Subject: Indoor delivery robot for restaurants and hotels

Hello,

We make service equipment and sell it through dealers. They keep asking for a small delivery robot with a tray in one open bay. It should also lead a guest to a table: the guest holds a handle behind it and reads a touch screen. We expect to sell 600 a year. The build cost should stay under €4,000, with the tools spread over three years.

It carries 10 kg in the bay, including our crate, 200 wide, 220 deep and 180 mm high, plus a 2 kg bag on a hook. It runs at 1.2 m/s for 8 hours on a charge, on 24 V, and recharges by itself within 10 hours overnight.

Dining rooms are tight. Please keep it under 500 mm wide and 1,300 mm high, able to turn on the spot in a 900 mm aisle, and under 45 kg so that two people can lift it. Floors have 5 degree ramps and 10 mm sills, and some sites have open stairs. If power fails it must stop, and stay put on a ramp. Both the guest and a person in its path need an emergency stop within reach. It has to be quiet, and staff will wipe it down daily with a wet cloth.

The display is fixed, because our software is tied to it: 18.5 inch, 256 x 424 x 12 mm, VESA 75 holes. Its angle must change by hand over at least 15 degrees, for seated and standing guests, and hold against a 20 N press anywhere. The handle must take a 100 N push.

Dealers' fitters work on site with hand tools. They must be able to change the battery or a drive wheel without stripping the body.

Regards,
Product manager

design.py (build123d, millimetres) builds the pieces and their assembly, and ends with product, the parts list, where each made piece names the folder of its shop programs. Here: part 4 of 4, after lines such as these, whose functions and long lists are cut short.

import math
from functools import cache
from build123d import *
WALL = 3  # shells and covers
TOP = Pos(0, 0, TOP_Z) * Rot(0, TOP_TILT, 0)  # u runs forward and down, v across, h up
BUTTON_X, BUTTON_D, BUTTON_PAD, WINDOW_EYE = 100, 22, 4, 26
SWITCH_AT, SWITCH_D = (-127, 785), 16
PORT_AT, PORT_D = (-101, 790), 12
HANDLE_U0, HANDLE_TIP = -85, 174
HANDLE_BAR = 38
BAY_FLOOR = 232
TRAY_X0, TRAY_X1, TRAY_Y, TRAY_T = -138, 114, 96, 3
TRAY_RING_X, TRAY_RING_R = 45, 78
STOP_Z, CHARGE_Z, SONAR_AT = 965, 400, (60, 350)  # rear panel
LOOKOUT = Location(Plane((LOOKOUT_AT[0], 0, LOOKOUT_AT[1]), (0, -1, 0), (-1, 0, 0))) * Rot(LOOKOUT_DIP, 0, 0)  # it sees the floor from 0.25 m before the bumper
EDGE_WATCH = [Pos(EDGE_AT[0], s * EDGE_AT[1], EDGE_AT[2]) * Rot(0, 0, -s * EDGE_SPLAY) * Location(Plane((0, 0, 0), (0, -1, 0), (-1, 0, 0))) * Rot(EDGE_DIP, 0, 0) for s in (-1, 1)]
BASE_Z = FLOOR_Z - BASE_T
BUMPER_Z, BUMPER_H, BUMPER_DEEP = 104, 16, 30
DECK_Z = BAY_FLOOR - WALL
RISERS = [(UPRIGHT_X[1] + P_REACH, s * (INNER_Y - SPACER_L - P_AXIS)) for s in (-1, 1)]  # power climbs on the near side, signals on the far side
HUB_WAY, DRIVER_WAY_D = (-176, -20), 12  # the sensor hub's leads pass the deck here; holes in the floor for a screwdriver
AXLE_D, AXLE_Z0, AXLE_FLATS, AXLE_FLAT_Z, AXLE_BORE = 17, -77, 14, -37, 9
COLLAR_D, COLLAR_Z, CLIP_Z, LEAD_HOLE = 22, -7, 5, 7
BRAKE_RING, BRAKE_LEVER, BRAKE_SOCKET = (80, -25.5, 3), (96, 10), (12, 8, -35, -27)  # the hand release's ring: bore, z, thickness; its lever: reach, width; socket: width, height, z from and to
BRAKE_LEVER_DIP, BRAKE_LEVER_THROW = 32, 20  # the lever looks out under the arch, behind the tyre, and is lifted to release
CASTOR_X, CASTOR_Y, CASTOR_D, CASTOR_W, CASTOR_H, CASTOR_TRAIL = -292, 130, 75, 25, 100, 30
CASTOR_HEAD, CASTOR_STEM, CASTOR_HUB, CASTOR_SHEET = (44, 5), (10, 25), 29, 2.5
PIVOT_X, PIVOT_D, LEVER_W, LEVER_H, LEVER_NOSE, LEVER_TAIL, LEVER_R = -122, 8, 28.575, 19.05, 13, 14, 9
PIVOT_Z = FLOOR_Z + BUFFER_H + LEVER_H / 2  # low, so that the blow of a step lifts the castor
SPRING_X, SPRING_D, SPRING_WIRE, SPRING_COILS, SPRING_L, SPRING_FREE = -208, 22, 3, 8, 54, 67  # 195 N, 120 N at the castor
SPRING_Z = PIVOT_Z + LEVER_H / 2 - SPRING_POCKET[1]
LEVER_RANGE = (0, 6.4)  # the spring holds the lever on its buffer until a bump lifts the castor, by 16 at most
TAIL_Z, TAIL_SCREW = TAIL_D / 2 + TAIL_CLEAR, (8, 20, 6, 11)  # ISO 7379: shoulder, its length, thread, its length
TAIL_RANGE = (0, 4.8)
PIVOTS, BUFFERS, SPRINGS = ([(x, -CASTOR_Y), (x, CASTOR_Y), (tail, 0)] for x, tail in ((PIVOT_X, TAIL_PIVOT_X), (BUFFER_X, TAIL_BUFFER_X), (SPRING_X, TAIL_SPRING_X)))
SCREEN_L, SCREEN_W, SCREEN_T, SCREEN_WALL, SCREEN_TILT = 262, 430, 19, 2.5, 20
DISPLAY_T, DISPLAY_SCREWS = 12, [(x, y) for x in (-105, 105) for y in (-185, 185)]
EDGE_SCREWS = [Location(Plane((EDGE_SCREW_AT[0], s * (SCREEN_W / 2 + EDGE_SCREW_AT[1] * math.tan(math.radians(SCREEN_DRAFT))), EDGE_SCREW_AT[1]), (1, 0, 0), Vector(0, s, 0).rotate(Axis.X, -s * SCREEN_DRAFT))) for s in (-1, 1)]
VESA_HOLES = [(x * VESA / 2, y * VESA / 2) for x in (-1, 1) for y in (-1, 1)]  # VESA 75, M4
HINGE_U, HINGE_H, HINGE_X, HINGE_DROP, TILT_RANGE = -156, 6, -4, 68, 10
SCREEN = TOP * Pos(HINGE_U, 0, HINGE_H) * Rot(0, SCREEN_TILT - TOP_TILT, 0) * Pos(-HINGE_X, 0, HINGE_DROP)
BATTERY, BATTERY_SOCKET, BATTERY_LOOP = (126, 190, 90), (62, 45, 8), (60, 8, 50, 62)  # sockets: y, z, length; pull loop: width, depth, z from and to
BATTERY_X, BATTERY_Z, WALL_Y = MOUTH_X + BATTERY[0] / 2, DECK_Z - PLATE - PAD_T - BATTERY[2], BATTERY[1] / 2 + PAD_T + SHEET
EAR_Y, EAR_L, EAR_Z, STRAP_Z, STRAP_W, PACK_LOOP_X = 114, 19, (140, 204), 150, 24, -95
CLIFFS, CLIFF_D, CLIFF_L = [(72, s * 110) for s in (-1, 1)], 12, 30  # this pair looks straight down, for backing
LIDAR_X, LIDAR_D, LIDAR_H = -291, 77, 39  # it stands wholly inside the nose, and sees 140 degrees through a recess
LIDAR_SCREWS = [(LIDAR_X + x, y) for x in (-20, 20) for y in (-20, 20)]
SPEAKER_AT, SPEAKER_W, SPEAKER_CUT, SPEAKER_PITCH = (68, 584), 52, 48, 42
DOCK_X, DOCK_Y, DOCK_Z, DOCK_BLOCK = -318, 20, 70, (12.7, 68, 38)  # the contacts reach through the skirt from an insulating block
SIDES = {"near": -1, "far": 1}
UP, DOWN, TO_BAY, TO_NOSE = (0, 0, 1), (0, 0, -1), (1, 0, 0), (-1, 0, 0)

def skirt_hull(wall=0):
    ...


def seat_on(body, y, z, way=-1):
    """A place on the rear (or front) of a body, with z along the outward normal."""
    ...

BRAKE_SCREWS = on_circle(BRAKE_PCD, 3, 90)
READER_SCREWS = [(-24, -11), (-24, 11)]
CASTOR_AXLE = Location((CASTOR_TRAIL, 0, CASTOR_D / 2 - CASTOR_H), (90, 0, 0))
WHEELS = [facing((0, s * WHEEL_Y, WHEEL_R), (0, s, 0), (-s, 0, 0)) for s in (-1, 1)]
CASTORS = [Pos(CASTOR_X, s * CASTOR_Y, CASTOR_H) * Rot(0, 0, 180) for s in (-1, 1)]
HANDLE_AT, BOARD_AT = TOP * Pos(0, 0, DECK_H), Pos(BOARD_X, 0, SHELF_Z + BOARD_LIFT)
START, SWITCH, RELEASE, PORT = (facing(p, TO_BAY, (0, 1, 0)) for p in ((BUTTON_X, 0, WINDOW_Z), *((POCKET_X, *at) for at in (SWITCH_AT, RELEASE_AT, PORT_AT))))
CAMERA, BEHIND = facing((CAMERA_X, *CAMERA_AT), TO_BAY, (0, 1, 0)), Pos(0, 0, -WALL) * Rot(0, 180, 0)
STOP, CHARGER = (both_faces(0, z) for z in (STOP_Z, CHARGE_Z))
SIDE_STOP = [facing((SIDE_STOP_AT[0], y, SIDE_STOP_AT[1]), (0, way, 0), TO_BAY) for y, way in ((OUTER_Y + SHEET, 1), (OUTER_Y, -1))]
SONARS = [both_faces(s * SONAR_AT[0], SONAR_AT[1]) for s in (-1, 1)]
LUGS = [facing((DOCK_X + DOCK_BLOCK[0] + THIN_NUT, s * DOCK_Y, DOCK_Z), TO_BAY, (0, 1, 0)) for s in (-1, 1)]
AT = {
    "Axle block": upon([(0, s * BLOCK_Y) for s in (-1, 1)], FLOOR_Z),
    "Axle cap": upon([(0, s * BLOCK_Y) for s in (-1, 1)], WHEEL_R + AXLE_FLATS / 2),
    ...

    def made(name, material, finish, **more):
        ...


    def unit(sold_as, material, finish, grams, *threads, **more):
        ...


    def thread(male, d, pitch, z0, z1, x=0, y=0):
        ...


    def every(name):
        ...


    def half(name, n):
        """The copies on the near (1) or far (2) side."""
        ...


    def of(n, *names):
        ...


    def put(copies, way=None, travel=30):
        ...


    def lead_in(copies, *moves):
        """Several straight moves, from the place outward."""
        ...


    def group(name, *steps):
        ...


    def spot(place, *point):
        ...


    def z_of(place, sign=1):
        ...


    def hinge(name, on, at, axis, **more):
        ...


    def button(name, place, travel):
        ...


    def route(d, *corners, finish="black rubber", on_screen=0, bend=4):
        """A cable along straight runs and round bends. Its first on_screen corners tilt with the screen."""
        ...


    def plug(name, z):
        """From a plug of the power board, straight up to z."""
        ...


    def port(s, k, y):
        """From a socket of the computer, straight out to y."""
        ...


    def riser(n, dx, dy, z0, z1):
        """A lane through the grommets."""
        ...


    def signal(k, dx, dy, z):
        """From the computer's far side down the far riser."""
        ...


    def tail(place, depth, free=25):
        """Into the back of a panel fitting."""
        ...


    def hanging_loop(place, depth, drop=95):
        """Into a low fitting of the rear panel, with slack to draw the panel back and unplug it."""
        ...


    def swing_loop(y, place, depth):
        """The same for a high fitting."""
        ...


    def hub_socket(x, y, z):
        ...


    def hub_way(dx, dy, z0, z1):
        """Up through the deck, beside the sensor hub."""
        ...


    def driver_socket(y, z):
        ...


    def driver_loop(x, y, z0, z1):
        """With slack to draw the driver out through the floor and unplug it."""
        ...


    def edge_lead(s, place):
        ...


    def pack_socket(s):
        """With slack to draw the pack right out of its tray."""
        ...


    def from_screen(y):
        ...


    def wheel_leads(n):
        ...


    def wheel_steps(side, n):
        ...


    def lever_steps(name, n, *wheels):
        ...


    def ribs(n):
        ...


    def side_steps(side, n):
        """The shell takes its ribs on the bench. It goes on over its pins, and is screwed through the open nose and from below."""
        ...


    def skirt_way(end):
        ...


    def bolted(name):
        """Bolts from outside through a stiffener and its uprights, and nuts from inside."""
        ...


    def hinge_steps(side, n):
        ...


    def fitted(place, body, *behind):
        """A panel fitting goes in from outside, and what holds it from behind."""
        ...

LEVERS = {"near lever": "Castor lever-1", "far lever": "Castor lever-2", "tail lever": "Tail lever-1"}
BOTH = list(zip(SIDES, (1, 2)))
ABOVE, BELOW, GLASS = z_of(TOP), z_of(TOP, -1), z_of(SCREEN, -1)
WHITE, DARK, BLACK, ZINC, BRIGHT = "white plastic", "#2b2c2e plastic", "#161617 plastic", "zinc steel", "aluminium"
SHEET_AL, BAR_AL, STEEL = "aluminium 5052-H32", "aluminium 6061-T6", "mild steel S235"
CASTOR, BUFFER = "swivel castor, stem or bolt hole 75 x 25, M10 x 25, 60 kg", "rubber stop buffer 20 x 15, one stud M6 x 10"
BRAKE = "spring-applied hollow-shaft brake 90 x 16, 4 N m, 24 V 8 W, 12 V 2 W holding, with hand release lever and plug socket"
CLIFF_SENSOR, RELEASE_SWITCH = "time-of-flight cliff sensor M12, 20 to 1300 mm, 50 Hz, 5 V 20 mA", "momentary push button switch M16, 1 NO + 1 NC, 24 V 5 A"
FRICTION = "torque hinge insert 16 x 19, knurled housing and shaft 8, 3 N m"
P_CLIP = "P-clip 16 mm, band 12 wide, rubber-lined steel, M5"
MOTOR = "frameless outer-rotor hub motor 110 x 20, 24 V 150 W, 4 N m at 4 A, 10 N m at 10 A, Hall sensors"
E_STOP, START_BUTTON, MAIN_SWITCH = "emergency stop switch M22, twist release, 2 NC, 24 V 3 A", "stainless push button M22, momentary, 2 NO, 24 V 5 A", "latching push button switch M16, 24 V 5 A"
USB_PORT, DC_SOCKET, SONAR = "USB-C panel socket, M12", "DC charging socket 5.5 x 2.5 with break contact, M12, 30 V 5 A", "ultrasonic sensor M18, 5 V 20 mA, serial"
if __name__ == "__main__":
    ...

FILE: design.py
    STANDARD = {
        "ISO4762 M6x16": ["Deck screw", "Upright screw", "Seat screw"], "ISO4762 M6x20": ["Post screw"], "ISO4762 M6x60": ["Clamp screw"], "ISO10642 M6x16": ["Tail seat screw"],
        "ISO4762 M5x10": ["Fork screw", "Hanger screw", "Strap screw"], "ISO4762 M5x12": ["Hinge screw"], "ISO4762 M5x16": ["Dock screw"],
        "ISO4762 M5x30": ["Handle bolt", "Stiffener screw"], "ISO4762 M5x35": ["Shelf screw", "Top plate screw"], "ISO4762 M5x50": ["Clip screw"],
        "ISO4762 M4x8": ["Driver screw", "Sensor hub screw", "Brake screw"], "ISO4762 M4x10": ["Bracket screw"],
        "ISO4762 M3x6": ["Computer screw", "Reader screw", "Board screw", "Speaker screw"], "ISO10642 M3x10": ["Lidar screw"],
        "ISO7380 M4x12": ["Hub screw"], "ISO7380 M4x16": ["Foot screw"], "ISO7380 M4x10": ["Tray screw", "Skirt screw", "Driver plate screw"], "ISO7380 M4x8": ["Panel screw", "Hatch screw"], "ISO7380 M3x8": ["Display screw"], "ISO7380 M3x10": ["Lookout screw"],
        "TAPPING 4.2x16": ["Rim screw", "Top cover screw", "Handle screw"], "TAPPING 4.2x13": ["Front cover screw", "Rib screw"], "TAPPING 2.9x9.5": ["Camera screw"],
        "ISO2338 6x16": ["Dowel"], "ISO2338 5x16": ["Rib pin"], "DIN6799 6": ["E-clip"], "INSERT M4x6": ["Panel insert"], "STANDOFF M3x12": ["Standoff"], "CLINCH M6": ["Clinch nut"],
        "ISO4032 M6": ["Hook nut", "Contact nut"], "ISO4035 M6": ["Contact jam nut"], "ISO4032 M3": ["Lookout nut"], "FOOT 10x3": ["Bump stop"],
        "BEARING 6003": ["Drum bearing inner ring", "Drum bearing outer ring"], "BEARING 6001": ["Cover bearing inner ring", "Cover bearing outer ring"],
    }

    product = {
        "name": "Indoor delivery and guide robot",
        "yearly": 600,
        "pieces": {
            **made("Near shell", "ABS", WHITE), **made("Far shell", "ABS", WHITE), **made("Rear panel", "ABS", WHITE), **made("Battery hatch", "ABS", WHITE), **made("Bay rim", "ABS", WHITE),
            **made("Lower rib", "ABS", WHITE), **made("Middle rib", "ABS", WHITE), **made("Upper rib", "ABS", WHITE), **made("Foot rib", "ABS", WHITE),
            **made("Front cover", "ABS", DARK), **made("Top cover", "ABS", DARK), **made("Handle", "ABS", DARK), **made("Front skirt", "ABS", DARK), **made("Rear skirt", "ABS", DARK),
            **made("Bay liner", "ABS", BLACK), **made("Tray", "ABS", BLACK), **made("Screen back", "ABS", BLACK), **made("Window", "PC", "#08080a plastic"),
            **made("Base plate", STEEL, ZINC), **made("Handle plate", STEEL, ZINC), **made("Axle cap", STEEL, ZINC), **made("Lever fork", STEEL, ZINC), **made("Brake plate", STEEL, ZINC),
            **made("Battery tray", STEEL, ZINC), **made("Battery strap", STEEL, ZINC), **made("Driver plate", STEEL, ZINC),
            **made("Deck", SHEET_AL, BRIGHT), **made("Stiffener", SHEET_AL, BRIGHT), **made("Shelf", SHEET_AL, BRIGHT), **made("Top plate", SHEET_AL, BRIGHT), **made("Screen bracket", SHEET_AL, BRIGHT),
            **made("Post", "aluminium 6063-T6", BRIGHT), **made("Upright", "aluminium 6063-T6", BRIGHT),
            **made("Axle block", BAR_AL, BRIGHT), **made("Castor lever", BAR_AL, BRIGHT), **made("Tail lever", BAR_AL, BRIGHT), **made("Spring seat", BAR_AL, BRIGHT), **made("Hub drum", BAR_AL, BRIGHT),
            **made("Hub cover", BAR_AL, "#4b4d50 paint"), **made("Hinge post", BAR_AL, "#202022 paint"),
            **made("Axle", "stainless steel 303", "stainless steel"), **made("Pivot pin", "stainless steel 303", "stainless steel"), **made("Bag hook", "stainless steel 304", "stainless steel"),
            **made("Castor spring", "spring steel", ZINC), **made("Tail spring", "spring steel", ZINC), **made("Battery pad", "foam", "black foam"), **made("Battery strip", "foam", "black foam"),
            **made("Dock contact", "brass C360", "nickel"), **made("Dock block", "phenolic laminate", "#5a3520 plastic"), **made("Power board", "FR4", "green"),
            **{name: {"bought": size} for size, names in STANDARD.items() for name in names},
            "Edge screw": {"bought": "ISO7380 M4x8", "finish": "stainless steel"},
            "Stator": unit(MOTOR, "electrical steel M400-50A", "copper", 800, *(thread(False, 3, 0.5, COLLAR_Z, COLLAR_Z + 7, x, y) for x, y in READER_SCREWS)),
            "Magnet ring": unit(MOTOR, STEEL, "nickel", 315),
            "Encoder ring": unit("magnetic pole ring 58 x 46 x 2", "hard ferrite", "black ferrite", 8),
            "Encoder reader": unit("magnetic encoder read head, 4096 counts, 5 V 30 mA", "pa6", "black plastic", 3),
            "Tyre": unit("solid rubber tyre 165 x 42, bore 126", "rubber", "#8d8e8c rubber", 395),
            "Shaft seal": unit("rotary shaft seal 17 x 30 x 7, type A, nbr", "rubber NBR", "black rubber", 7.4),
            "Key": unit("parallel key DIN6885 A 5 x 5 x 10, steel C45", "steel C45", "bright steel", 1.7),
            "Circlip": unit("shaft circlip DIN 471 17 x 1, groove 16.2 x 1.1", "spring steel", "blackened spring steel", 0.8, flexible=True),
            "Bush": unit("flanged sintered bush 8 x 12 x 12, flange 16 x 2", "sintered bronze", "bronze", 6.1),
            "Brake body": unit(BRAKE, STEEL, ZINC, 440, *(thread(False, 4, 0.7, AXLE_FLAT_Z, AXLE_FLAT_Z + 7, x, y) for x, y in BRAKE_SCREWS)),
            "Brake disc": unit(BRAKE, STEEL, "blackened steel", 40),
            "Brake lever": unit(BRAKE, STEEL, "blackened steel", 43),
            "Castor stem": unit(CASTOR, ZINC, ZINC, 63, thread(True, CASTOR_STEM[0], 1.5, 0, CASTOR_STEM[1])),
            "Castor fork": unit(CASTOR, ZINC, ZINC, 118),
            "Castor wheel": unit(CASTOR, "rubber", "#d9d9d4 rubber", 101),
            "Tail wheel": unit("wheel 50 x 18, plain bore 8, hub 20, 40 kg", "pa6", "black plastic", 30),
            "Shoulder screw": unit("shoulder screw 8 x 20, M6, ISO 7379, 12.9", "alloy steel 42CrMo4", "blackened steel", 15.1, thread(True, TAIL_SCREW[2], 1, -2.6, -TAIL_SCREW[3])),
            "Buffer stud": unit(BUFFER, ZINC, ZINC, 7, thread(True, 6, 1, 0, -10)),
            "Buffer rubber": unit(BUFFER, "rubber", "black rubber", 4.7),
            "Battery": unit("lithium-ion battery pack 24 V 30 Ah, 30 A, with protection board, thermistor and CAN gauge", "pvc", "#2a5db0 plastic", 4000),
            "Motor driver": unit("two-channel hub servo driver 24 V, 15 A rated and 30 A peak each, CAN, enable and stop inputs", BAR_AL, "black paint", 430),
            "Computer": unit("fan-cooled robot computer 9 to 36 V 25 W, with CAN, 24 V inputs and outputs, Wi-Fi, inertial sensor and audio amplifier", BAR_AL, "#3a3c40 paint", 750),
            "Lidar": unit("2D lidar 77 x 39, 30 m, 5 V 2.5 W", "pc", "black plastic", 190, *(thread(False, 3, 0.5, 0, 7, x - LIDAR_X, y) for x, y in LIDAR_SCREWS)),
            "Sensor hub": unit("CAN input module for 4 sensors, 9 to 36 V 1 W, with 5 V sensor supply", "ABS", "black plastic", 55),
            "Cliff sensor": unit(CLIFF_SENSOR, "pa6", "black plastic", 6, thread(True, CLIFF_D, 1, 0, -14)),
            "Cliff sensor nut": unit(CLIFF_SENSOR, "pa6", "black plastic", 0.7, thread(False, CLIFF_D, 1, 0, 4)),
            "Depth camera": unit("stereo depth camera, USB 5 V 2 W", BAR_AL, "black paint", 70),
            "Display": unit("18.5 inch touch display, 12 V 14 W, VESA 75", "glass", "#0b0c0e plastic", 2100, *(thread(False, d, pitch, -DISPLAY_T, 7 - DISPLAY_T, x, y) for d, pitch, points in ((4, 0.7, VESA_HOLES), (3, 0.5, DISPLAY_SCREWS)) for x, y in points), *({"male": False, "d": 4, "pitch": 0.7, "from": spot(place, 0, 0, -SCREEN_WALL), "to": spot(place, 0, 0, -SCREEN_WALL - 7)} for place in EDGE_SCREWS)),
            "Friction housing": unit(FRICTION, "zinc", "#2a2a2c paint", 19),
            "Friction shaft": unit(FRICTION, "steel C45", "bright steel", 13),
            "Loudspeaker": unit("loudspeaker 52 square, 4 ohm, 5 W", ZINC, "black paint", 106),
            "Bump strip": unit("self-adhesive foam safety bumper 16 x 30 with contact strip, cut to length and mitred, 24 V", "foam", "black rubber", 60),
            "Start button body": unit(START_BUTTON, "stainless steel 304", "stainless steel", 28.8, thread(True, BUTTON_D, 1, 0, -14)),
            "Start button cap": unit(START_BUTTON, "stainless steel 304", "stainless steel", 4.8),
            "Start button nut": unit(START_BUTTON, "brass", "nickel", 5, thread(False, BUTTON_D, 1, 0, 3)),
            "Main switch body": unit(MAIN_SWITCH, "stainless steel 304", "#303032 paint", 13.7, thread(True, SWITCH_D, 1, 0, -14)),
            "Main switch cap": unit(MAIN_SWITCH, "pa6", "#7a1c1a plastic", 1),
            "Main switch nut": unit(MAIN_SWITCH, "brass", "nickel", 2.4, thread(False, SWITCH_D, 1, 0, 3)),
            "Release switch body": unit(RELEASE_SWITCH, "stainless steel 304", "#303032 paint", 13.7, thread(True, SWITCH_D, 1, 0, -14)),
            "Release switch cap": unit(RELEASE_SWITCH, "pa6", "black plastic", 1),
            "Release switch nut": unit(RELEASE_SWITCH, "brass", "nickel", 2.4, thread(False, SWITCH_D, 1, 0, 3)),
            "Service port body": unit(USB_PORT, "pa6", "#55575a plastic", 4, thread(True, PORT_D, 1, 0, -14)),
            "Service port nut": unit(USB_PORT, "brass", "nickel", 1.5, thread(False, PORT_D, 1, 0, 3)),
            "Stop button body": unit(E_STOP, "pa6", "yellow plastic", 14, thread(True, 22, 1.5, 0, -14)),
            "Stop button head": unit(E_STOP, "pa6", "red plastic", 14),
            "Stop button nut": unit(E_STOP, "pa6", "grey plastic", 4, thread(False, 22, 1.5, 0, 6)),
            "Stop button contacts": unit(E_STOP, "pa6", "grey plastic", 28),
            "Charge socket body": unit(DC_SOCKET, "pa6", "black plastic", 2.6, thread(True, 12, 1, 0, -14)),
            "Charge socket nut": unit(DC_SOCKET, "brass", "nickel", 2.1, thread(False, 12, 1, 0, 4.3)),
            "Sonar": unit(SONAR, "pa6", "black plastic", 14, thread(True, 18, 1, 0, -14)),
            "Sonar nut": unit(SONAR, "pa6", "black plastic", 1.5, thread(False, 18, 1, 0, 4)),
            "Stop pin": unit("hardened dowel pin 5 m6 x 30, steel, ISO 8734", "hardened steel, 60 HRC", "ground steel", 4.6),
            "Lead sleeve": unit("silicone sleeving 7 x 6, cut to length", "silicone", "white rubber", 0.1),
            "Lead seal": unit("neutral-cure silicone sealant", "silicone", "white rubber", 0.4),
            "P-clip band": unit(P_CLIP, ZINC, ZINC, 6.8),
            "P-clip liner": unit(P_CLIP, "rubber", "black rubber", 1.7),
            "Clip spacer": unit("aluminium round spacer M5 x 18, plain, outside 10", BAR_AL, BRIGHT, 2.8),
            "Handle sleeve": unit("aluminium round spacer M5 x 20, plain, outside 10", BAR_AL, BRIGHT, 3.1),
            "Ring terminal": unit("bare ring terminal 2.5 mm2, M6", "copper", "tin", 1.5),
            "Spring washer": unit("spring lock washer M6, DIN 127 B, 6.1 x 11.8 x 1.6", ZINC, ZINC, 0.9),
            "Deck grommet": unit("rubber grommet for a 30 mm hole, 30 x 24, 5 mm panel", "rubber", "black rubber", 4.9, flexible=True),
            "Sheet grommet": unit("rubber grommet for a 30 mm hole, 30 x 24, 3 mm panel", "rubber", "black rubber", 4.4, flexible=True),
            **{name: unit("serrated flange nut M5, class 8, zinc plated, DIN 6923", STEEL, ZINC, 2.1, thread(False, 5, 0.8, 0, 5)) for name in ("Stiffener nut", "Shelf nut", "Top plate nut", "Clip nut")},
        },
        "bodies": {
            "frame": ["Base plate-1"],
            **{f"{side} wheel": of(n, "Hub drum", "Hub cover", "Tyre", "Magnet ring", "Encoder ring", "Shaft seal", "Drum bearing outer ring", "Cover bearing outer ring", "Brake disc") + half("Hub screw", n) for side, n in BOTH},
            **{f"{side} lever": [*of(n, "Castor lever", "Castor stem"), *every("Bush")[2 * n - 2 : 2 * n]] for side, n in BOTH},
            **{f"{side} swivel": of(n, "Castor fork") for side, n in BOTH},
            **{f"{side} castor wheel": of(n, "Castor wheel") for side, n in BOTH},
            "tail lever": ["Tail lever-1", *every("Bush")[4:], *every("Shoulder screw")],
            **{f"{side} tail wheel": of(n, "Tail wheel") for side, n in BOTH},
            "screen": ["Display-1", "Screen back-1", "Screen bracket-1", "Friction shaft-1", "Friction shaft-2", *every("Bracket screw"), *every("Display screw"), *every("Edge screw")],
            **{f"{side} brake lever": of(n, "Brake lever") for side, n in BOTH},
            "stop button": ["Stop button head-1"], "side stop button": ["Stop button head-2"], "start button": ["Start button cap-1"], "main switch": ["Main switch cap-1"], "release switch": ["Release switch cap-1"],
        },
        # Every screw and stem in a metal thread, but for those of the covers, the driver plate and the strap, also has thread lock
        # Seals and bushes are sold oversize, and are drawn at the size of their seats
        "joins": [
            *([*of(n, a, b), how] for n in (1, 2) for a, b, how in (
                ("Tyre", "Hub drum", "glue"), ("Magnet ring", "Hub drum", "glue"), ("Encoder ring", "Hub drum", "glue"), ("Shaft seal", "Hub drum", "press"),
                ("Drum bearing outer ring", "Hub drum", "press"), ("Cover bearing outer ring", "Hub cover", "press"), ("Circlip", "Axle", "snap"),
                ("Friction housing", "Hinge post", "press"), ("Stop pin", "Hinge post", "press"), ("Lead seal", "Axle", "glue"))),
            *([*of(n, a, b), how] for n in (1, 2, 3) for a, b, how in (("E-clip", "Pivot pin", "snap"), ("Bump stop", "Spring seat", "glue"))),
            *([f"Lead sleeve-{k + 1}", f"Axle-{k // 2 + 1}", "glue"] for k in range(4)),
            *([f"Friction shaft-{n}", "Screen bracket-1", "press"] for n in (1, 2)),
            *([f"Bush-{2 * n - k}", name, "press"] for n, name in enumerate(LEVERS.values(), 1) for k in (1, 0)),
            *([copy, "Base plate-1", "press"] for copy in every("Dowel")),
            *([copy, "Shelf-1", "press"] for copy in [*every("Standoff"), "Clinch nut-1"]),  # self-clinching: the sheet flows into their undercuts
            *([copy, plate, "snap"] for copy, plate in zip(every("Deck grommet") + every("Sheet grommet"), ["Deck-1"] * 3 + ["Shelf-1"] * 2 + ["Top plate-1"])),
            *([rib, f"{side.title()} shell-1", "glue"] for side, n in BOTH for rib in ribs(n) + of(n, "Foot rib")),
            *([copy, rib, "press"] for side, n in BOTH for copy, rib in zip(half("Panel insert", n), ribs(n))),  # knurled and set in hot
            *([copy, rib, "glue"] for side, n in BOTH for copy, rib in zip(half("Rib pin", n), ribs(n))),
            *([copy, wall, "glue"] for copy, wall in zip(every("Battery strip"), ["Battery tray-1"] * 2 + ["Deck-1"] * 2)),
            ["Window-1", "Front cover-1", "glue"], ["Bump strip-1", "Rear skirt-1", "glue"], ["Battery pad-1", "Battery tray-1", "glue"],
        ],
        "joints": [
            *(hinge(f"{side} wheel", "frame", spot(WHEELS[n - 1], 0, 0, 0), (0, 1, 0)) for side, n in BOTH),
            *(hinge(f"{side} lever", "frame", (PIVOT_X, s * CASTOR_Y, PIVOT_Z), (0, 1, 0), range=list(LEVER_RANGE)) for side, s in SIDES.items()),
            *(hinge(f"{side} swivel", f"{side} lever", spot(CASTORS[n - 1], 0, 0, 0), UP) for side, n in BOTH),
            *(hinge(f"{side} castor wheel", f"{side} swivel", spot(CASTORS[n - 1] * CASTOR_AXLE, 0, 0, 0), (0, 1, 0)) for side, n in BOTH),
            hinge("tail lever", "frame", (*PIVOTS[2], PIVOT_Z), (0, -1, 0), range=list(TAIL_RANGE)),
            *(hinge(f"{side} tail wheel", "tail lever", spot(AT["Tail wheel"][n - 1], 0, 0, 0), (0, 1, 0)) for side, n in BOTH),
            hinge("screen", "frame", spot(TOP, HINGE_U, 0, HINGE_H), (0, 1, 0), range=[-TILT_RANGE, TILT_RANGE], holds_by=["Friction shaft-1", "Friction housing-1"]),
            *(hinge(f"{side} brake lever", "frame", spot(WHEELS[n - 1], 0, 0, BRAKE_RING[1]), (0, 1, 0), range=[0, BRAKE_LEVER_THROW], holds_by=of(n, "Brake lever", "Brake body")) for side, n in BOTH),
            button("stop button", STOP[0], 5), button("side stop button", SIDE_STOP[0], 5),  # they latch, and let go with a twist
            button("start button", START, 3), button("main switch", SWITCH, 2.5), button("release switch", RELEASE, 2.5),
        ],
        "stops": [
            *({"joint": name, "at": at, "between": [copy, f"{stop}-{n}"]} for n, (name, copy) in enumerate(LEVERS.items(), 1) for at, stop in zip(LEVER_RANGE if n < 3 else TAIL_RANGE, ("Buffer rubber", "Bump stop"))),  # the rubber gives a little at both ends
            *({"joint": "screen", "at": s * TILT_RANGE, "between": ["Screen bracket-1", "Stop pin-1"]} for s in (-1, 1)),
        ],
        "springs": [{"copy": copy, "from": ["frame", [*at, SPRING_Z + SPRING_L]], "to": [name, [*at, SPRING_Z]]} for copy, name, at in zip(("Castor spring-1", "Castor spring-2", "Tail spring-1"), LEVERS, SPRINGS)],
        "drives": [{"joint": f"{side} wheel", "by": of(n, "Stator", "Magnet ring"), "rated": 4, "peak": 10, "speed": 834, "brake": True} for side, n in BOTH],
        "rolls": {"along": list(TO_NOSE), "wheels": [[f"{side} {body}", f"{name}-{n}"] for body, name in (("wheel", "Tyre"), ("castor wheel", "Castor wheel")) for side, n in BOTH]},
        # Rails, all on the power board; no two voltages share a kind of plug, and both XT60 plugs have minus at the chamfered end:
        #   24 V, 25 A fuse: from the battery, through the drive relay, to the motor driver (2 x 10 A peak).
        #   24 V, 5 A fuse: to the release button, and through the main switch to the computer (1 A), the stop circuit and the converters.
        #   Brakes, behind the run relay: 24 V, 0.7 A for the first 0.8 s, then 12 V, 0.33 A from a converter of their own.
        #   12 V, 3 A: display (1.2 A).  5 V, 1 A: lidar (0.5 A).  29.4 V 4 A, 7.5 A fuse: in from the charger socket or the dock contacts.
        # The start button latches the run relay, through closed contacts of both stop buttons and of the release button. That relay charges
        # the driver through 22 ohm, feeds the brakes, and closes the drive relay a moment later. The computer lifts the brakes once the driver holds.
        # Both relays' coils return through the break contact of the charger socket, so that neither closes while a plug is in it.
        # A stop button, the main switch or a lost supply drops both relays and the brakes' transistor, whatever the computer does. The 33 V clamp
        # empties the coils in about 10 ms, and the spring brakes stop the robot at 1.7 m/s2 and hold it, laden, on 8 degrees.
        # Only the start button starts it again. The stop buttons' second contacts, in series, open the driver's enable input, and the bumper works its stop input.
        # The release button under the handle cuts the drives, and lifts the brakes only while it is held, also with a stop pressed or the main switch off.
        # Without a battery, a lever behind each wheel lifts its brake. At each start the motors try the closed brakes; if a wheel turns, the robot stays.
        # Each motor has a phase lead, and a signal lead for its encoder and Hall sensors, through its axle to the driver. The driver speeds up at 0.5 m/s2,
        # and gives way to 35 N beyond what the slope asks, so that a hand on the handle rolls the running robot before it rears, at 45 N, or 42 N with a bag on its hook.
        # The computer reaches the driver, the battery's gauge and the cliff sensors' hub by CAN; both cameras, lidar, touch screen and service port by USB;
        # sonars by serial lines with 5 V; the speakers by its amplifier. Its inputs read the start button, the run relay, the dock's voltage,
        # and the driver's supply, which shows a welded relay. It feeds its own fan.
        "cables": [
            route(7, *plug("battery", 605), *riser(1, -3.7, -2, 605, BATTERY_Z + BATTERY_SOCKET[1]), (PACK_LOOP_X, RISERS[0][1] - 2, BATTERY_Z + BATTERY_SOCKET[1]), *pack_socket(-1), finish="red rubber"),
            route(4, *pack_socket(1)[::-1], (PACK_LOOP_X, HUB_WAY[1] + 5, 172), *hub_way(0, 5, 172, 290), *hub_socket(-11, 0, 290), finish="grey rubber"),
            route(7, *plug("drive", 615), *riser(1, 3.7, -2, 615, 190), *driver_loop(-75, -30, 190, 125), finish="red rubber"),
            *wheel_leads(1), *wheel_leads(2),
            route(4, *plug("charger", 625), *riser(1, -4.2, 4, 625, CHARGE_Z - 95), *hanging_loop(CHARGER[0], 18)),
            *(route(2.5, *plug("dock", 632 + 4 * k), *riser(1, 0.5 + 3.5 * k, 4.5, 632 + 4 * k, 112), spot(lug, 0, 112 - DOCK_Z, 2.3), spot(lug, 0, 19, 2.3)) for k, lug in enumerate(LUGS)),
            route(4, *plug("stop", 690), *swing_loop(20, STOP[0] * Pos(5, 0, 0), 47)),
            route(3, *swing_loop(35, STOP[0] * Pos(-5, 0, 0), 47)[::-1], *riser(2, 0, -6, 690, 207), *driver_loop(-75, 23, 207, 130), finish="yellow rubber"),
            route(3, spot(seat_on(skirt_hull, 0, BUMPER_Z), 0, 0, 0.1), (DOCK_X, 0, BUMPER_Z), (-70, 0, BUMPER_Z), (-70, 28, BUMPER_Z), *driver_socket(28, BUMPER_Z), finish="yellow rubber"),
            route(5, *tail(SIDE_STOP[0], 47, 60)[::-1], (-25, 60, 880), *tail(STOP[0] * Pos(0, -13, 0), 47, 45), finish="yellow rubber"),
            route(4, *plug("release", 680), (-60, -113, 780), *tail(RELEASE, 26, 50)),
            route(3, *plug("start", 700), *tail(START * Pos(4, 0, 0), 30, 40)),
            route(4, *plug("switch", 660), *tail(SWITCH, 26, 40)),
            route(4, *plug("computer", 610), (-100, -108, 610), *port(-1, 0, -108)[::-1]),
            route(4, *plug("sense", 620), (-39, 100, 620), *port(1, 6, 100)[::-1], finish="grey rubber"),
            route(3.5, *from_screen(3), *plug("display", 760)[::-1], on_screen=3),
            route(5, *from_screen(-2.5), (-65, -110, 700), *port(-1, 5, -110)[::-1], on_screen=3),
            route(3, *plug("lidar", 600), *riser(2, -5, -3, 600, 290), (-200, -4, DECK_Z + 10), (LIDAR_X + LIDAR_D / 2 + 4, -4, DECK_Z + 10)),
            route(4, *signal(1, -5, 3, 280), (-205, 4, DECK_Z + 10), (LIDAR_X + LIDAR_D / 2 + 4, 4, DECK_Z + 10), finish="grey rubber"),
            route(4, *signal(0, 5, -3, 195), *driver_loop(-60, 34, 195, 120), finish="grey rubber"),
            *(route(3, *signal(2 + k, 0, 6 * k, SONAR_AT[1] - 80), (-240, 108 + 8 * k, SONAR_AT[1] - 80), *hanging_loop(outside, 28, 68 - 8 * k), finish="grey rubber") for k, (outside, _) in enumerate(SONARS)),
            route(3, *signal(4, 5, 3, 305), *hub_socket(11, 0, 305), finish="grey rubber"),
            *(route(3, (x, y, BASE_Z + CLIFF_L), (x, y, 211), *hub_way(4 * s, -3, 211, 282 + 18 * (s > 0)), *hub_socket(11, 20 * s, 282 + 18 * (s > 0)), finish="grey rubber") for s, (x, y) in zip((-1, 1), CLIFFS)),
            *(route(3, *edge_lead(s, place), finish="grey rubber") for s, place in zip((-1, 1), EDGE_WATCH)),
            *(route(3, *port(s, k, s * 105), (-181, s * 105, SPEAKER_AT[1]), *tail(place, 32, 22)) for s, k, place in zip((-1, 1), (4, 5), AT["Loudspeaker"])),
            route(4, *port(1, 7, 105), (-13, 105, 740), *tail(CAMERA, 24, 40), finish="grey rubber"),
            route(4, *port(-1, 1, -120), (-65, -120, 660), *swing_loop(-30, LOOKOUT, 24 + WALL), finish="grey rubber"),
            route(4, *port(-1, 6, -100), (-39, -100, 720), *tail(START * Pos(-4, 0, 0), 30, 40), finish="grey rubber"),
            route(4, *port(-1, 7, -105), (-13, -105, 740), *tail(PORT, 20, 40), finish="grey rubber"),
        ],
        "order": [
            put("Base plate-1"),
            put(every("Dowel"), UP), put(every("Axle block"), UP),
            put(every("Lever fork"), UP), put(every("Fork screw"), UP, 50),
            *(put(of(n, "Buffer stud", "Buffer rubber"), UP) for n in (1, 2, 3)),
            *wheel_steps("near", 1), *wheel_steps("far", 2), *(put(of(n, "Axle cap"), (0, -SIDES[side], 0), 45) for side, n in BOTH), put(every("Clamp screw"), DOWN, 65),
            *(step for side, n in BOTH for step in lever_steps(f"{side} lever", n, put(of(n, "Castor stem", "Castor fork", "Castor wheel"), DOWN))),
            *lever_steps("tail lever", 3, *(put(of(n, name), (0, SIDES[side], 0), 40) for side, n in BOTH for name in ("Tail wheel", "Shoulder screw"))),
            put(every("Cliff sensor")[:2], DOWN, 35), put(every("Cliff sensor nut")[:2], UP),
            put("Dock block-1", UP, 80), put(every("Dock screw"), DOWN), put(every("Dock contact"), TO_NOSE, 70),
            *(put(of(1, name) + of(2, name), TO_BAY, 15) for name in ("Contact jam nut", "Ring terminal", "Spring washer", "Contact nut")),
            put(every("Post"), UP), put(every("Post screw"), DOWN), put(["Castor spring-1", "Castor spring-2", "Tail spring-1"], UP),
            group("battery tray", put("Battery tray-1"), put("Battery pad-1", TO_NOSE, 140), *(put(of(n, "Battery strip"), (0, -SIDES[side], 0)) for side, n in BOTH)),
            group(
                "deck", put("Deck-1"), put(every("Deck grommet"), UP), put(every("Upright"), UP), put(every("Upright screw"), DOWN),
                put(every("Spring seat"), DOWN), put([*every("Seat screw"), "Tail seat screw-1"], UP), put(every("Bump stop"), DOWN), put("Lidar-1", UP), put(every("Lidar screw"), DOWN),
                put("Sensor hub-1", UP), put(every("Sensor hub screw"), UP), put(every("Battery strip")[2:], DOWN), put("@battery tray", DOWN), put(every("Hanger screw"), UP),
            ),
            put("@deck", UP, 160), put(every("Deck screw"), UP),
            *(put(of(n, "Stiffener"), (0, SIDES[side], 0)) for side, n in BOTH), *bolted("Stiffener"),
            group("shelf", put("Shelf-1"), put(every("Standoff"), DOWN), put("Clinch nut-1", TO_NOSE), put(every("Sheet grommet")[:2], UP), put(every("Loudspeaker"), TO_NOSE, 40), put(every("Speaker screw"), TO_NOSE), put("Power board-1", UP, 20), put(every("Board screw"), UP), put("Computer-1", UP, 40), put(every("Computer screw"), UP)),
            put("@shelf", UP, 410), *bolted("Shelf"),
            *fitted(SIDE_STOP[0], of(2, "Stop button body", "Stop button head"), "Stop button nut-2", "Stop button contacts-2"),

            *(put(of(n, *names), (0, way * SIDES[side], 0), 55) for side, n in BOTH for names, way in ((["Clip spacer"], -1), (["P-clip band", "P-clip liner"], -1), (["Clip screw"], -1), (["Clip nut"], 1))),
            put("Bay rim-1", TO_BAY), put(every("Rim screw"), TO_NOSE),
            put("Bay liner-1", TO_BAY, 300), lead_in("Tray-1", (0, 0, 10), (290, 0, 0)), put(every("Tray screw"), UP),
            group("front cover", put("Front cover-1"), put("Window-1", TO_BAY), *fitted(START, of(1, "Start button body", "Start button cap"), "Start button nut-1"), *fitted(SWITCH, of(1, "Main switch body", "Main switch cap"), "Main switch nut-1"), *fitted(RELEASE, of(1, "Release switch body", "Release switch cap"), "Release switch nut-1"), *fitted(PORT, "Service port body-1", "Service port nut-1"), put("Depth camera-1", TO_NOSE, 50), put(every("Camera screw"), TO_NOSE)),
            put("@front cover", TO_BAY, 120), put(every("Front cover screw")[2:], TO_NOSE, 400),
            put("Bag hook-1", TO_BAY, 50), put("Hook nut-1", TO_NOSE),
            *hinge_steps("near", 1), *hinge_steps("far", 2),
            group("screen", put("Screen back-1"), put("Screen bracket-1", z_of(SCREEN), 90), put("@near hinge", (0, -1, 0)), put("@far hinge", (0, 1, 0)), put("Display-1", z_of(SCREEN)), put(every("Bracket screw"), GLASS, 90), put(every("Display screw"), GLASS), *(put([copy], z_of(place)) for copy, place in zip(every("Edge screw"), AT["Edge screw"]))),
            group("handle", put("Handle-1"), put("Handle plate-1", BELOW), put(every("Handle screw"), BELOW)),
            group(
                "head", put("Top plate-1"), put("Sheet grommet-3", ABOVE), put("Top cover-1", ABOVE, 100), put(every("Top cover screw"), BELOW),
                put(every("Handle sleeve"), ABOVE), put("@handle", ABOVE, 50), put(every("Handle bolt"), BELOW, 80), put("@screen", ABOVE, 70), put(every("Hinge screw"), BELOW),
            ),
            lead_in("@head", (-15, 0, 20), (0, 0, 110)), *bolted("Top plate"), put(every("Front cover screw")[:2], TO_NOSE, 400),
            *side_steps("near", 1), *side_steps("far", 2),
            group("driver", put("Driver plate-1"), put("Motor driver-1", UP), put(every("Driver screw"), UP, 40)), put("@driver", DOWN, 45), put(every("Driver plate screw"), DOWN),
            put("Battery-1", TO_NOSE, 210), put("Battery strap-1", TO_NOSE, 70), put(every("Strap screw"), TO_NOSE), put("Battery hatch-1", TO_NOSE, 70), put(every("Hatch screw"), TO_NOSE),
            group(
                "rear panel", put("Rear panel-1"),
                *fitted(STOP[0], of(1, "Stop button body", "Stop button head"), "Stop button nut-1", "Stop button contacts-1"), *fitted(CHARGER[0], "Charge socket body-1", "Charge socket nut-1"),
                *(step for n, place in zip((3, 4), EDGE_WATCH) for step in fitted(place, of(n, "Cliff sensor"), f"Cliff sensor nut-{n}")),
                *(step for n in (1, 2) for step in fitted(SONARS[n - 1][0], of(n, "Sonar"), f"Sonar nut-{n}")),
                put("Depth camera-2", z_of(LOOKOUT, -1), 50), put(every("Lookout screw"), z_of(LOOKOUT)), put(every("Lookout nut"), z_of(LOOKOUT, -1)),
            ),
            put("@rear panel", TO_NOSE, 120), put(every("Panel screw"), TO_NOSE),
            group("rear skirt", put("Rear skirt-1"), put("Bump strip-1", TO_NOSE, 120)),
            put("@rear skirt", skirt_way(-1), 380), put("Front skirt-1", skirt_way(1), 160), put(every("Skirt screw"), DOWN),
        ],
        "show": [
            {"move": {"screen": TILT_RANGE, "start button": 3}, "seconds": 0.8},
            {"move": {"screen": -TILT_RANGE, "start button": 0}, "seconds": 0.8},
            {"move": {"roll": -300, "screen": 0}, "seconds": 1.4},
            {"move": {"near swivel": 180, "far swivel": -180}, "seconds": 0.8},
            {"move": {"roll": 600}, "seconds": 2.4},
        ],
        "tools": [{"on": "Tray-1", "at": [TRAY_RING_X, 0, BAY_FLOOR + TRAY_T], "payload_kg": 10}],
        "carries": [{"on": ["Tray-1"], "newtons": 100}, {"on": ["Bag hook-1"], "newtons": 20}],
        "spec": {
            "grams": 40000,
            "volts": 24, "watts": 75, "run_hours": 8,  # 52 W of electronics and brakes, 3 in the converters, 20 to drive: 8.6 h on nine tenths of 720 Wh
            "mates": [["Display-1", "VESA 75"]],
            "loads": [{"on": "Handle-1", "newtons": 100, "way": [-1, 0, 0], "at": spot(HANDLE_AT, HANDLE_TIP - HANDLE_BAR / 2, 0, 12)}, *({"joint": f"{side} wheel", "newton_metres": 10} for side in SIDES)],
        },
    }
